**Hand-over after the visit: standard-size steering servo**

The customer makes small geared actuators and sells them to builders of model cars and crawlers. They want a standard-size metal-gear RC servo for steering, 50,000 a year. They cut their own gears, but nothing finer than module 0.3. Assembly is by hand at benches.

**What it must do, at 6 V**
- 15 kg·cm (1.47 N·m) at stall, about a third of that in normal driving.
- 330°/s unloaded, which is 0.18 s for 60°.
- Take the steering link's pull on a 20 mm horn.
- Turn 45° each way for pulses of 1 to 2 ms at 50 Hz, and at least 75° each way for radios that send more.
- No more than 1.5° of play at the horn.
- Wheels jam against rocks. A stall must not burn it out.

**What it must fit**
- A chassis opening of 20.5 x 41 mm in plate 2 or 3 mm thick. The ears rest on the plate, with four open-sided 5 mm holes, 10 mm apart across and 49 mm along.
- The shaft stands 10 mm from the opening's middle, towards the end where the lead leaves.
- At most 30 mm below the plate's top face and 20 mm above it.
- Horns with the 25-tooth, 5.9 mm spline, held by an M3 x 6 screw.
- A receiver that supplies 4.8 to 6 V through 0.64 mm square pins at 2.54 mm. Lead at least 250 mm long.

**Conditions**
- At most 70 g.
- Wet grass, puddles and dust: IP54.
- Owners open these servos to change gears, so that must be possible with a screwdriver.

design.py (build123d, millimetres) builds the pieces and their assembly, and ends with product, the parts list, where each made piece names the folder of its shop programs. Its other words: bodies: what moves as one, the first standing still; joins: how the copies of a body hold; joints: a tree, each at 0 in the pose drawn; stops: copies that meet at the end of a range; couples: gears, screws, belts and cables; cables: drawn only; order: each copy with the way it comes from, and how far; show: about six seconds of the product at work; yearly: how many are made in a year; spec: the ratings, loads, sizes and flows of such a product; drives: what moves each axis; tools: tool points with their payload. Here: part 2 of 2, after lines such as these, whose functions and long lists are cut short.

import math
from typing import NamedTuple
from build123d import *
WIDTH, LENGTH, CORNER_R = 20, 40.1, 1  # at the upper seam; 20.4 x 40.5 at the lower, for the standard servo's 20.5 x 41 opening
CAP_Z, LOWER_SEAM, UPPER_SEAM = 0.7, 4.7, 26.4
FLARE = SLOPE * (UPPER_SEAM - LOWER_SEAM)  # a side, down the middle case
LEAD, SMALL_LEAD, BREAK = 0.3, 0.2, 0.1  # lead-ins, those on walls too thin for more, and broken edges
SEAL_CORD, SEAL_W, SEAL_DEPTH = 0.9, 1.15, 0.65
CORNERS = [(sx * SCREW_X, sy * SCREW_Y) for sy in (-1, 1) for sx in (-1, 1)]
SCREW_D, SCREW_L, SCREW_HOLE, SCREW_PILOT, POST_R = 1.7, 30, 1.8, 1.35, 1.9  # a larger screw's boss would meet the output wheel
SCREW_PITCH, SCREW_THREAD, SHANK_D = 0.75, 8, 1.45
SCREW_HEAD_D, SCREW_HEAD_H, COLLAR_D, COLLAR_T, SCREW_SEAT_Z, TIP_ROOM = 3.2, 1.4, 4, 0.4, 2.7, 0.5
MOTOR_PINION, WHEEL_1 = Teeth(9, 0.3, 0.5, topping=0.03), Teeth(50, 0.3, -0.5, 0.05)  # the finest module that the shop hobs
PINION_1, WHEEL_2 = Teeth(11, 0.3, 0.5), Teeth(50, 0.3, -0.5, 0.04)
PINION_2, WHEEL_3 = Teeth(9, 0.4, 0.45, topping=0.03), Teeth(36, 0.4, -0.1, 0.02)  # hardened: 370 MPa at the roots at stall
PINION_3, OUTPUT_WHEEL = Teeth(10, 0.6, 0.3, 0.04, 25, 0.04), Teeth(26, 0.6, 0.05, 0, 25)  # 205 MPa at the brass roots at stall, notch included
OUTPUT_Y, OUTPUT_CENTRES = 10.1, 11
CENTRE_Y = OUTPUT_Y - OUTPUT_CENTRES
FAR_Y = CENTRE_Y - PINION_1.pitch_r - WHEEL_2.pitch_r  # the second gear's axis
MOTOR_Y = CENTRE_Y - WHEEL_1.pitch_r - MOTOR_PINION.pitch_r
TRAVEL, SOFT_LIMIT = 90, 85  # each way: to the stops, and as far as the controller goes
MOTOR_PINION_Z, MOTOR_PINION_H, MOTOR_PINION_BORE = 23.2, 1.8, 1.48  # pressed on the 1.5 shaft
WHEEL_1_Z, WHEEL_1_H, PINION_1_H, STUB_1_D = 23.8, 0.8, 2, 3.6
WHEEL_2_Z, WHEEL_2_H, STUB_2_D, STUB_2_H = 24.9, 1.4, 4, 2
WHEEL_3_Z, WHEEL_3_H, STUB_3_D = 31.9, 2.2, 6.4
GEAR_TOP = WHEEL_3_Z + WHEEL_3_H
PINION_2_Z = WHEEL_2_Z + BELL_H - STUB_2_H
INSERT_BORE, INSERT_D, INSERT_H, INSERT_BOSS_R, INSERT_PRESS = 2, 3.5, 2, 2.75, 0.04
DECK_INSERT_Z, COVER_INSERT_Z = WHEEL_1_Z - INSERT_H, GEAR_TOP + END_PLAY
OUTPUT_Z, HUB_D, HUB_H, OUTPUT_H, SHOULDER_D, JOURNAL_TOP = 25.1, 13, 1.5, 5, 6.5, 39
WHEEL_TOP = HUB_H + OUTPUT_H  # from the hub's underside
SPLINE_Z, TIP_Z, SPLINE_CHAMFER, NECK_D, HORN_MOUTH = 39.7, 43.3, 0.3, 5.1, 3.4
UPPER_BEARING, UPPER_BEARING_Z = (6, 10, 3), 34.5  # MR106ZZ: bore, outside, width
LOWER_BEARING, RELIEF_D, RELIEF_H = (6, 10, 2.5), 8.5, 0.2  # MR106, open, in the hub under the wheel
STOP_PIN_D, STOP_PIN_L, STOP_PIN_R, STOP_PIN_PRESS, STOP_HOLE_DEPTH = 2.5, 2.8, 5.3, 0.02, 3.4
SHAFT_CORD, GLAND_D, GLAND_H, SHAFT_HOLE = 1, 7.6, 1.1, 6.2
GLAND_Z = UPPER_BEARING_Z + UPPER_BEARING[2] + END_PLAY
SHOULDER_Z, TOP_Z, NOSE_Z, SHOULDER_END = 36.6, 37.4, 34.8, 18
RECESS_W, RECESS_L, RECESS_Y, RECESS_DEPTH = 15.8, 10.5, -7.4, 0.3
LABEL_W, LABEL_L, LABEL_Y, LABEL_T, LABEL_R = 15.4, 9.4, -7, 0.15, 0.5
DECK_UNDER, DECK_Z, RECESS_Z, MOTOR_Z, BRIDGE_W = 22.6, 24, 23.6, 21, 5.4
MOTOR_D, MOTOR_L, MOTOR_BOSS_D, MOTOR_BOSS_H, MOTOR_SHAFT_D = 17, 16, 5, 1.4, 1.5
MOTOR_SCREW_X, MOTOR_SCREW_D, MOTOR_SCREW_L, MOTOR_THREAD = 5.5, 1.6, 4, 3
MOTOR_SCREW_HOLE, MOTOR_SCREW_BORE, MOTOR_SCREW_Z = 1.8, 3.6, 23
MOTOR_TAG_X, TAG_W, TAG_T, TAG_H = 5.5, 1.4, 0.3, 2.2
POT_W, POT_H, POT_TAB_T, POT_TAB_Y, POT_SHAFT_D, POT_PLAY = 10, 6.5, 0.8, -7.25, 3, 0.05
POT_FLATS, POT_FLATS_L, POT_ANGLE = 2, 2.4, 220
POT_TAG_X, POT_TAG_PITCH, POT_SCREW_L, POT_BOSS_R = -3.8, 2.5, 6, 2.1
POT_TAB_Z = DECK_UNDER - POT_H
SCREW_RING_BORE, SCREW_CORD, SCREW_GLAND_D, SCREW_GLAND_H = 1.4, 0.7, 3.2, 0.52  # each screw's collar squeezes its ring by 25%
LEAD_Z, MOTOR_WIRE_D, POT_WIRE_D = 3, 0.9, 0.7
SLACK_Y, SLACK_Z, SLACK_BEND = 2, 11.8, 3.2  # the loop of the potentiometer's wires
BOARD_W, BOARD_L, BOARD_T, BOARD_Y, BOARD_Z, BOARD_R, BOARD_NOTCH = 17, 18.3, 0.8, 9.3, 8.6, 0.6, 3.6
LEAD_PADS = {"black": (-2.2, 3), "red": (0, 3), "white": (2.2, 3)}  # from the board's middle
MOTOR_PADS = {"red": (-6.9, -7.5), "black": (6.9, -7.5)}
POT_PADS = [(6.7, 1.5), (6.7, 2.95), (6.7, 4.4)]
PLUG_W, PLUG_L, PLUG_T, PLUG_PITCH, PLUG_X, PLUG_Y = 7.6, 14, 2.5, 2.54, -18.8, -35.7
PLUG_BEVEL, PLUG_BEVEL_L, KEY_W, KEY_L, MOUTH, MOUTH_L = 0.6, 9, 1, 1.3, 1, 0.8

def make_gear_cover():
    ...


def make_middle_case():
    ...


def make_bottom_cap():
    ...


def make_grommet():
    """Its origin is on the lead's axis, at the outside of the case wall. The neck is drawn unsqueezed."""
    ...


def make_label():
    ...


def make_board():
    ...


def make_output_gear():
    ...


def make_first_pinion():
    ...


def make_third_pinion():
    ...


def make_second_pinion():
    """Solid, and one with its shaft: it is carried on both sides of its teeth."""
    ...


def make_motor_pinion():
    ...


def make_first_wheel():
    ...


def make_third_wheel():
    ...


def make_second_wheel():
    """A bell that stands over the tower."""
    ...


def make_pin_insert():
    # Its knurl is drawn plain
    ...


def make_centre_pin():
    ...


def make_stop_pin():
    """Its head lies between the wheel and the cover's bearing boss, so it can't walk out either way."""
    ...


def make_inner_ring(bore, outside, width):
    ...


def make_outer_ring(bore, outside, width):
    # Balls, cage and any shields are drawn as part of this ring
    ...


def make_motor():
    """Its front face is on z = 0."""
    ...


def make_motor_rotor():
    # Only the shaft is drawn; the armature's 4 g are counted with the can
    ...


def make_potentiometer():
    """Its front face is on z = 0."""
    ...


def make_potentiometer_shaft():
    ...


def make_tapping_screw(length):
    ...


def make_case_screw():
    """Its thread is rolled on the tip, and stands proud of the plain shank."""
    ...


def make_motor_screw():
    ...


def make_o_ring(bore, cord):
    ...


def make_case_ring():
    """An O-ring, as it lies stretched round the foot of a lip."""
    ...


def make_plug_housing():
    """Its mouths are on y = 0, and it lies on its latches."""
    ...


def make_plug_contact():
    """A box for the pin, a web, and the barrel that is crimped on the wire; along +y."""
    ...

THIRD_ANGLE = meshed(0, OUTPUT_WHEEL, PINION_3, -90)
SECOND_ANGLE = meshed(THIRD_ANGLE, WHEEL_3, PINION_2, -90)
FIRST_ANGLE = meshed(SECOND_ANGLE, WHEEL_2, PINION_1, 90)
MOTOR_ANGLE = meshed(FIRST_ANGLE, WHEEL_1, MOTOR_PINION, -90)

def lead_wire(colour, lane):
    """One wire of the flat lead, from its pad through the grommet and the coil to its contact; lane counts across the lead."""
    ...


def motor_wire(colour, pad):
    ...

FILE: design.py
def pot_wire(k, pad, colour):
    """It lies in a loop, which lets the board come out of the case to be soldered."""
    z, bend = SLACK_Z + k * (POT_WIRE_D + BREAK), SLACK_BEND + k * (POT_WIRE_D + BREAK)
    return {"d": POT_WIRE_D, "finish": f"{colour} plastic", "through": [
        ["case", [pad[0], BOARD_Y + pad[1], BOARD_Z + BOARD_T], [0, 0, 1]],
        ["case", [pad[0], BOARD_Y + pad[1] - bend, z], [0, -1, 0]],
        ["case", [(pad[0] + POT_TAG_X) / 2, SLACK_Y, z], [-1, 0, 0]],
        ["case", [POT_TAG_X, OUTPUT_Y + (1 - k) * POT_TAG_PITCH, POT_TAB_Z - TAG_H], [0, 2, 1]]]}


if __name__ == "__main__":
    insert, case_screw, motor_screw = make_pin_insert(), make_case_screw(), make_motor_screw()
    case_ring, screw_ring, contact = make_case_ring(), make_o_ring(SCREW_RING_BORE, SCREW_CORD), make_plug_contact()
    flip = Rot(180, 0, 0)
    assembly = Compound(children=[
        Location() * make_middle_case(),  # Middle case-1
        Location() * make_gear_cover(),  # Gear cover-1
        Location() * make_bottom_cap(),  # Bottom cap-1
        Pos(0, LABEL_Y, TOP_Z - RECESS_DEPTH) * make_label(),  # Label-1
        Pos(0, OUTPUT_Y, OUTPUT_Z) * make_output_gear(),  # Output gear-1
        Pos(0, OUTPUT_Y + STOP_PIN_R, OUTPUT_Z + WHEEL_TOP) * make_stop_pin(),  # Stop pin-1
        Pos(0, OUTPUT_Y, UPPER_BEARING_Z) * make_inner_ring(*UPPER_BEARING),  # Upper bearing inner ring-1
        Pos(0, OUTPUT_Y, UPPER_BEARING_Z) * make_outer_ring(*UPPER_BEARING),  # Upper bearing outer ring-1
        Pos(0, OUTPUT_Y, OUTPUT_Z) * make_inner_ring(*LOWER_BEARING),  # Lower bearing inner ring-1
        Pos(0, OUTPUT_Y, OUTPUT_Z) * make_outer_ring(*LOWER_BEARING),  # Lower bearing outer ring-1
        Pos(0, OUTPUT_Y, GLAND_Z + GLAND_H - SHAFT_CORD / 2) * make_o_ring(UPPER_BEARING[0], SHAFT_CORD),  # Shaft ring-1
        Pos(0, CENTRE_Y, GEAR_TOP) * Rot(0, 0, THIRD_ANGLE) * flip * make_third_pinion(),  # Third pinion-1
        Pos(0, CENTRE_Y, GEAR_TOP) * Rot(0, 0, THIRD_ANGLE) * flip * make_third_wheel(),  # Third wheel-1
        Pos(0, FAR_Y, PINION_2_Z) * Rot(0, 0, SECOND_ANGLE) * make_second_pinion(),  # Second pinion-1
        Pos(0, FAR_Y, WHEEL_2_Z) * Rot(0, 0, SECOND_ANGLE) * make_second_wheel(),  # Second wheel-1
        Pos(0, CENTRE_Y, WHEEL_1_Z) * Rot(0, 0, FIRST_ANGLE) * make_first_pinion(),  # First pinion-1
        Pos(0, CENTRE_Y, WHEEL_1_Z) * Rot(0, 0, FIRST_ANGLE) * make_first_wheel(),  # First wheel-1
        Pos(0, MOTOR_Y, MOTOR_PINION_Z) * Rot(0, 0, MOTOR_ANGLE) * make_motor_pinion(),  # Motor pinion-1
        Pos(0, CENTRE_Y, DECK_INSERT_Z) * make_centre_pin(),  # Centre pin-1
        Pos(0, CENTRE_Y, DECK_INSERT_Z) * insert,  # Pin insert-1
        *[Pos(0, y, COVER_INSERT_Z + INSERT_H) * flip * insert for y in (CENTRE_Y, FAR_Y)],  # Pin insert
        Pos(0, MOTOR_Y, MOTOR_Z) * make_motor(),  # Motor-1
        Pos(0, MOTOR_Y, MOTOR_Z - MOTOR_L) * make_motor_rotor(),  # Motor rotor-1
        *[Pos(x, MOTOR_Y, MOTOR_SCREW_Z) * motor_screw for x in (-MOTOR_SCREW_X, MOTOR_SCREW_X)],  # Motor screw
        Pos(0, OUTPUT_Y, DECK_UNDER) * make_potentiometer(),  # Potentiometer-1
        Pos(0, OUTPUT_Y, DECK_UNDER) * make_potentiometer_shaft(),  # Potentiometer shaft-1
        Pos(0, OUTPUT_Y + POT_TAB_Y, POT_TAB_Z) * flip * make_tapping_screw(POT_SCREW_L),  # Potentiometer screw-1
        Pos(0, BOARD_Y, BOARD_Z) * make_board(),  # Board-1
        Pos(0, LENGTH / 2 + FLARE, LEAD_Z) * make_grommet(),  # Grommet-1
        *[Pos(0, 0, seam - SEAL_DEPTH / 2) * case_ring for seam in (UPPER_SEAM, LOWER_SEAM)],  # Case ring
        *[Pos(*corner, SCREW_SEAT_Z + SCREW_GLAND_H / 2) * screw_ring for corner in CORNERS],  # Screw ring
        *[Pos(*corner, SCREW_SEAT_Z) * flip * case_screw for corner in CORNERS],  # Case screw
        Pos(PLUG_X, PLUG_Y, 0) * make_plug_housing(),  # Plug housing-1
        *[Pos(PLUG_X + k * PLUG_PITCH, PLUG_Y + MOUTH_L, PLUG_T / 2) * contact for k in (-1, 0, 1)],  # Plug contact
    ])

ABOVE, BELOW = [0, 0, 1], [0, 0, -1]
MOTOR = "brushed DC motor 17 x 16, 6 V, 14600 rpm, 8.5 mN m and 2.3 A at stall"
POT = f"servo potentiometer 5 kohm linear over {POT_ANGLE} degrees, 10 mm square, flatted 3 mm shaft"
SHIELDED, OPEN = "ball bearing MR106ZZ 6 x 10 x 3", "ball bearing MR106 6 x 10 x 2.5"


def copies(name, count):
    return [f"{name}-{k + 1}" for k in range(count)]


def hinge(name, y, z):
    return {"name": name, "type": "hinge", "on": "case", "moves": name, "at": [0, y, z], "axis": ABOVE}


def put(names, way, travel):
    return {"put": names if isinstance(names, list) else [names], "from": way, "travel": travel}


product = {
    "name": "Standard-size 15 kg cm metal-gear RC servo",
    "yearly": 50000,
    "pieces": {
        "Middle case": {"folder": "middle_case", "material": "PA6-GF30", "finish": "#ea464c plastic"},
        "Gear cover": {"folder": "gear_cover", "material": "PA6-GF30", "finish": "#333333 plastic"},
        "Bottom cap": {"folder": "bottom_cap", "material": "PA6-GF30", "finish": "#333333 plastic"},
        "Label": {"folder": "label", "material": "PET", "finish": "#2b2b2b plastic"},
        "Grommet": {"folder": "grommet", "material": "rubber NBR", "finish": "black rubber"},
        "Board": {"folder": "board", "material": "FR4", "finish": "green plastic"},
        "Output gear": {"folder": "output_gear", "material": "brass C360", "finish": "brass"},
        "Third pinion": {"folder": "third_pinion", "material": "alloy steel 42CrMo4", "finish": "steel"},  # this and the first: bar tempered to 30 HRC
        "Third wheel": {"folder": "third_wheel", "material": "alloy steel 42CrMo4", "finish": "steel"},
        "Second pinion": {"folder": "second_pinion", "material": "alloy steel 42CrMo4", "finish": "steel"},
        "Second wheel": {"folder": "second_wheel", "material": "brass C360", "finish": "brass"},
        "First pinion": {"folder": "first_pinion", "material": "alloy steel 42CrMo4", "finish": "steel"},
        "First wheel": {"folder": "first_wheel", "material": "brass C360", "finish": "brass"},
        "Motor pinion": {"folder": "motor_pinion", "material": "brass C360", "finish": "brass"},
        "Pin insert": {"folder": "pin_insert", "material": "brass C360", "finish": "brass"},
        "Centre pin": {"folder": "centre_pin", "material": "bearing steel 100Cr6", "finish": "steel"},
        "Stop pin": {"folder": "stop_pin", "material": "bearing steel 100Cr6", "finish": "steel"},
        "Upper bearing inner ring": {"bought": SHIELDED, "material": "steel", "finish": "steel", "grams": 0.25},
        "Upper bearing outer ring": {"bought": SHIELDED, "material": "steel", "finish": "steel", "grams": 0.5},
        "Lower bearing inner ring": {"bought": OPEN, "material": "steel", "finish": "steel", "grams": 0.2},
        "Lower bearing outer ring": {"bought": OPEN, "material": "steel", "finish": "steel", "grams": 0.35},
        "Motor": {"bought": MOTOR, "material": "steel", "finish": "zinc steel", "grams": 17.7,
                  "threads": [{"male": False, "d": MOTOR_SCREW_D, "pitch": 0.35, "from": [x, 0, 0], "to": [x, 0, -MOTOR_THREAD]} for x in (-MOTOR_SCREW_X, MOTOR_SCREW_X)]},
        "Motor rotor": {"bought": MOTOR, "material": "steel", "finish": "steel", "grams": 0.3},
        "Motor screw": {"bought": f"ISO7045 M{MOTOR_SCREW_D}x{MOTOR_SCREW_L}"},  # bought with a locking patch
        "Potentiometer": {"bought": POT, "material": "PBT-GF30", "finish": "black plastic", "grams": 1.2},
        "Potentiometer shaft": {"bought": POT, "material": "acetal (POM)", "finish": "black plastic", "grams": 0.15},
        "Potentiometer screw": {"bought": f"TAPPING {SCREW_D}x{POT_SCREW_L}"},
        "Case screw": {"bought": f"washer-head thread-forming screw {SCREW_D} x {SCREW_L}, plain shank, threaded {SCREW_THREAD} at the tip", "material": "steel", "finish": "zinc steel", "grams": 0.5,
                       "threads": [{"male": True, "d": SCREW_D, "pitch": -SCREW_PITCH, "from": [0, 0, SCREW_THREAD - SCREW_L], "to": [0, 0, -SCREW_L]}]},
        "Shaft ring": {"bought": f"ORING {UPPER_BEARING[0]}x{SHAFT_CORD}"},
        "Screw ring": {"bought": f"ORING {SCREW_RING_BORE}x{SCREW_CORD}"},
        "Case ring": {"bought": f"O-ring 33 x {SEAL_CORD}, NBR", "material": "rubber NBR", "finish": "black rubber", "grams": 0.08},
        "Plug housing": {"bought": "servo plug housing, 3 ways at 2.54 mm", "material": "PA6", "finish": "#4a4a4a plastic", "grams": 0.2},
        "Plug contact": {"bought": "crimp socket contact for 0.64 mm square pins, gilt, 3 A", "material": "phosphor bronze", "finish": "gold", "grams": 0.07},
    },
    "bodies": {
        "case": ["Middle case-1"],
        "output": ["Output gear-1", "Stop pin-1", "Upper bearing inner ring-1", "Lower bearing outer ring-1", "Potentiometer shaft-1"],
        "third gear": ["Third pinion-1", "Third wheel-1"],
        "second gear": ["Second pinion-1", "Second wheel-1"],
        "first gear": ["First pinion-1", "First wheel-1"],
        "rotor": ["Motor rotor-1", "Motor pinion-1"],
    },
    "joins": [
        ["First wheel-1", "First pinion-1", "press"], ["Second wheel-1", "Second pinion-1", "press"], ["Third wheel-1", "Third pinion-1", "press"],
        ["Motor pinion-1", "Motor rotor-1", "press"], ["Stop pin-1", "Output gear-1", "press"],
        ["Lower bearing outer ring-1", "Output gear-1", "press"],
        ["Pin insert-1", "Middle case-1", "press"], ["Pin insert-2", "Gear cover-1", "press"], ["Pin insert-3", "Gear cover-1", "press"],  # knurled, and pressed in hot
        ["Label-1", "Gear cover-1", "glue"],  # self-adhesive
        *[[name, "Plug housing-1", "snap"] for name in copies("Plug contact", 3)],
    ],
    "joints": [
        {**hinge("output", OUTPUT_Y, UPPER_BEARING_Z), "range": [-TRAVEL, TRAVEL]},  # to the stops; pulses of 1 to 2 ms use half of it
        hinge("third gear", CENTRE_Y, WHEEL_3_Z), hinge("second gear", FAR_Y, WHEEL_3_Z), hinge("first gear", CENTRE_Y, WHEEL_1_Z), hinge("rotor", MOTOR_Y, MOTOR_Z),
    ],
    "stops": [{"joint": "output", "at": angle, "between": ["Stop pin-1", "Gear cover-1"]} for angle in (-TRAVEL, TRAVEL)],
    "couples": [
        {"follows": "third gear", "drive": "output", "ratio": -OUTPUT_WHEEL.count / PINION_3.count, "between": ["Third pinion-1", "Output gear-1"]},
        {"follows": "second gear", "drive": "third gear", "ratio": -WHEEL_3.count / PINION_2.count, "between": ["Second pinion-1", "Third wheel-1"]},
        {"follows": "first gear", "drive": "second gear", "ratio": -WHEEL_2.count / PINION_1.count, "between": ["First pinion-1", "Second wheel-1"]},
        {"follows": "rotor", "drive": "first gear", "ratio": -WHEEL_1.count / MOTOR_PINION.count, "between": ["Motor pinion-1", "First wheel-1"]},
    ],
    # Behind lead and bridge the motor stalls at 2.2 A and 8.1 mN m: 263:1 at 69% make that 1.47 N m, and its 14600 rpm 330 degrees a second.
    # A third of stall is the working load. Backlash is half a degree at the teeth, and under one with the pins' play.
    "drives": [{"joint": "output", "by": ["Motor-1", "Motor rotor-1"], "rated": 0.49, "peak": 1.47, "speed": 330, "brake": False}],
    "tools": [{"on": "Output gear-1", "at": [0, OUTPUT_Y, TIP_Z], "payload_kg": 2.5}],
    # Supply: 4.8 to 6 V from the receiver, 2.3 A at stall, on the red and black wires (0.25 mm2) to J1; the white wire brings the 1 to 2 ms pulse.
    # 3.3 V, under 10 mA, from the regulator U2: for the controller U1 and, by three thin wires from the pads RV1, for the potentiometer that U1 reads.
    # Motor: H-bridge Q1 to Q4 (5 A), switched at 20 kHz, to the pads M1; a red and a black wire to its tags. The working load leaves 1.4 W in the winding.
    # There is no brake and no stop button: the bridge turns off when pulses or supply cease.
    # U1 keeps the output inside SOFT_LIMIT, and cuts the drive back after two seconds of stall. Neutral and the motor's sense are stored at the first test.
    "cables": [
        *[lead_wire(colour, lane) for lane, colour in enumerate(LEAD_PADS, -1)],
        *[motor_wire(colour, pad) for colour, pad in MOTOR_PADS.items()],
        *[pot_wire(k, pad, colour) for k, (pad, colour) in enumerate(zip(POT_PADS, ("red", "white", "black")))],
    ],
    "order": [
        {"put": ["Middle case-1"]},
        put("Pin insert-1", ABOVE, 10),
        put("Centre pin-1", ABOVE, 15),
        {"group": "motor", "steps": [{"put": ["Motor-1", "Motor rotor-1"]}, put("Motor pinion-1", ABOVE, 4)]},
        put("@motor", BELOW, 25),
        put(copies("Motor screw", 2), ABOVE, 15),
        {"group": "first gear", "steps": [{"put": ["First wheel-1"]}, put("First pinion-1", ABOVE, 4)]},
        put("@first gear", ABOVE, 15),
        {"group": "second gear", "steps": [{"put": ["Second wheel-1"]}, put("Second pinion-1", ABOVE, 6)]},
        put("@second gear", ABOVE, 12),
        {"group": "output", "steps": [{"put": ["Output gear-1"]}, put("Stop pin-1", ABOVE, 16), put(["Lower bearing inner ring-1", "Lower bearing outer ring-1"], BELOW, 4)]},
        put("@output", ABOVE, 12),
        {"group": "third gear", "steps": [{"put": ["Third wheel-1"]}, put("Third pinion-1", BELOW, 4)]},
        put("@third gear", ABOVE, 18),
        put(["Upper bearing inner ring-1", "Upper bearing outer ring-1"], ABOVE, 10),
        put("Shaft ring-1", ABOVE, 8),
        put("Case ring-1", ABOVE, 19),
        {"group": "cover", "steps": [{"put": ["Gear cover-1"]}, put(["Pin insert-2", "Pin insert-3"], BELOW, 12)]},
        put("@cover", ABOVE, 20),
        put(["Potentiometer-1", "Potentiometer shaft-1"], BELOW, 30),  # pushed on its back, it lines itself up on the slot before its screw goes in
        put("Potentiometer screw-1", BELOW, 22),
        {"group": "cap", "steps": [{"put": ["Bottom cap-1"]}, put("Grommet-1", ABOVE, 8), put("Case ring-2", ABOVE, 6)]},  # then the lead's bare end is threaded in
        put("Board-1", BELOW, 8),  # its wires are soldered on outside the case, and the lead is drawn back as the cap closes
        put("@cap", BELOW, 8),
        *[step for k in range(1, len(CORNERS) + 1) for step in (  # each ring is slid over the thread on a sleeve, before its screw goes in
            {"group": f"screw {k}", "steps": [{"put": [f"Case screw-{k}"]}, put(f"Screw ring-{k}", ABOVE, 32)]}, put(f"@screw {k}", BELOW, 35))],
        put("Label-1", ABOVE, 8),
        {"group": "plug", "steps": [{"put": ["Plug housing-1"]}, put(copies("Plug contact", 3), [0, 1, 0], 15)]},  # each already crimped on its wire
        put("@plug", [0, -1, 0], 10),
    ],
    "show": [{"move": {"output": angle}, "seconds": seconds} for angle, seconds in ((45, 0.7), (-45, 1), (SOFT_LIMIT, 1.4), (-SOFT_LIMIT, 1.9), (0, 1))],
    "spec": {"grams": 58, "volts": 6, "watts": 14, "ip": 54,
             "mates": [["Output gear-1", "M3"]],
             "loads": [{"joint": "output", "newton_metres": 1.47},
                       {"on": "Output gear-1", "newtons": 74, "way": [1, 0, 0], "at": [0, OUTPUT_Y, (SPLINE_Z + TIP_Z) / 2]}]},  # the link's pull at stall
}
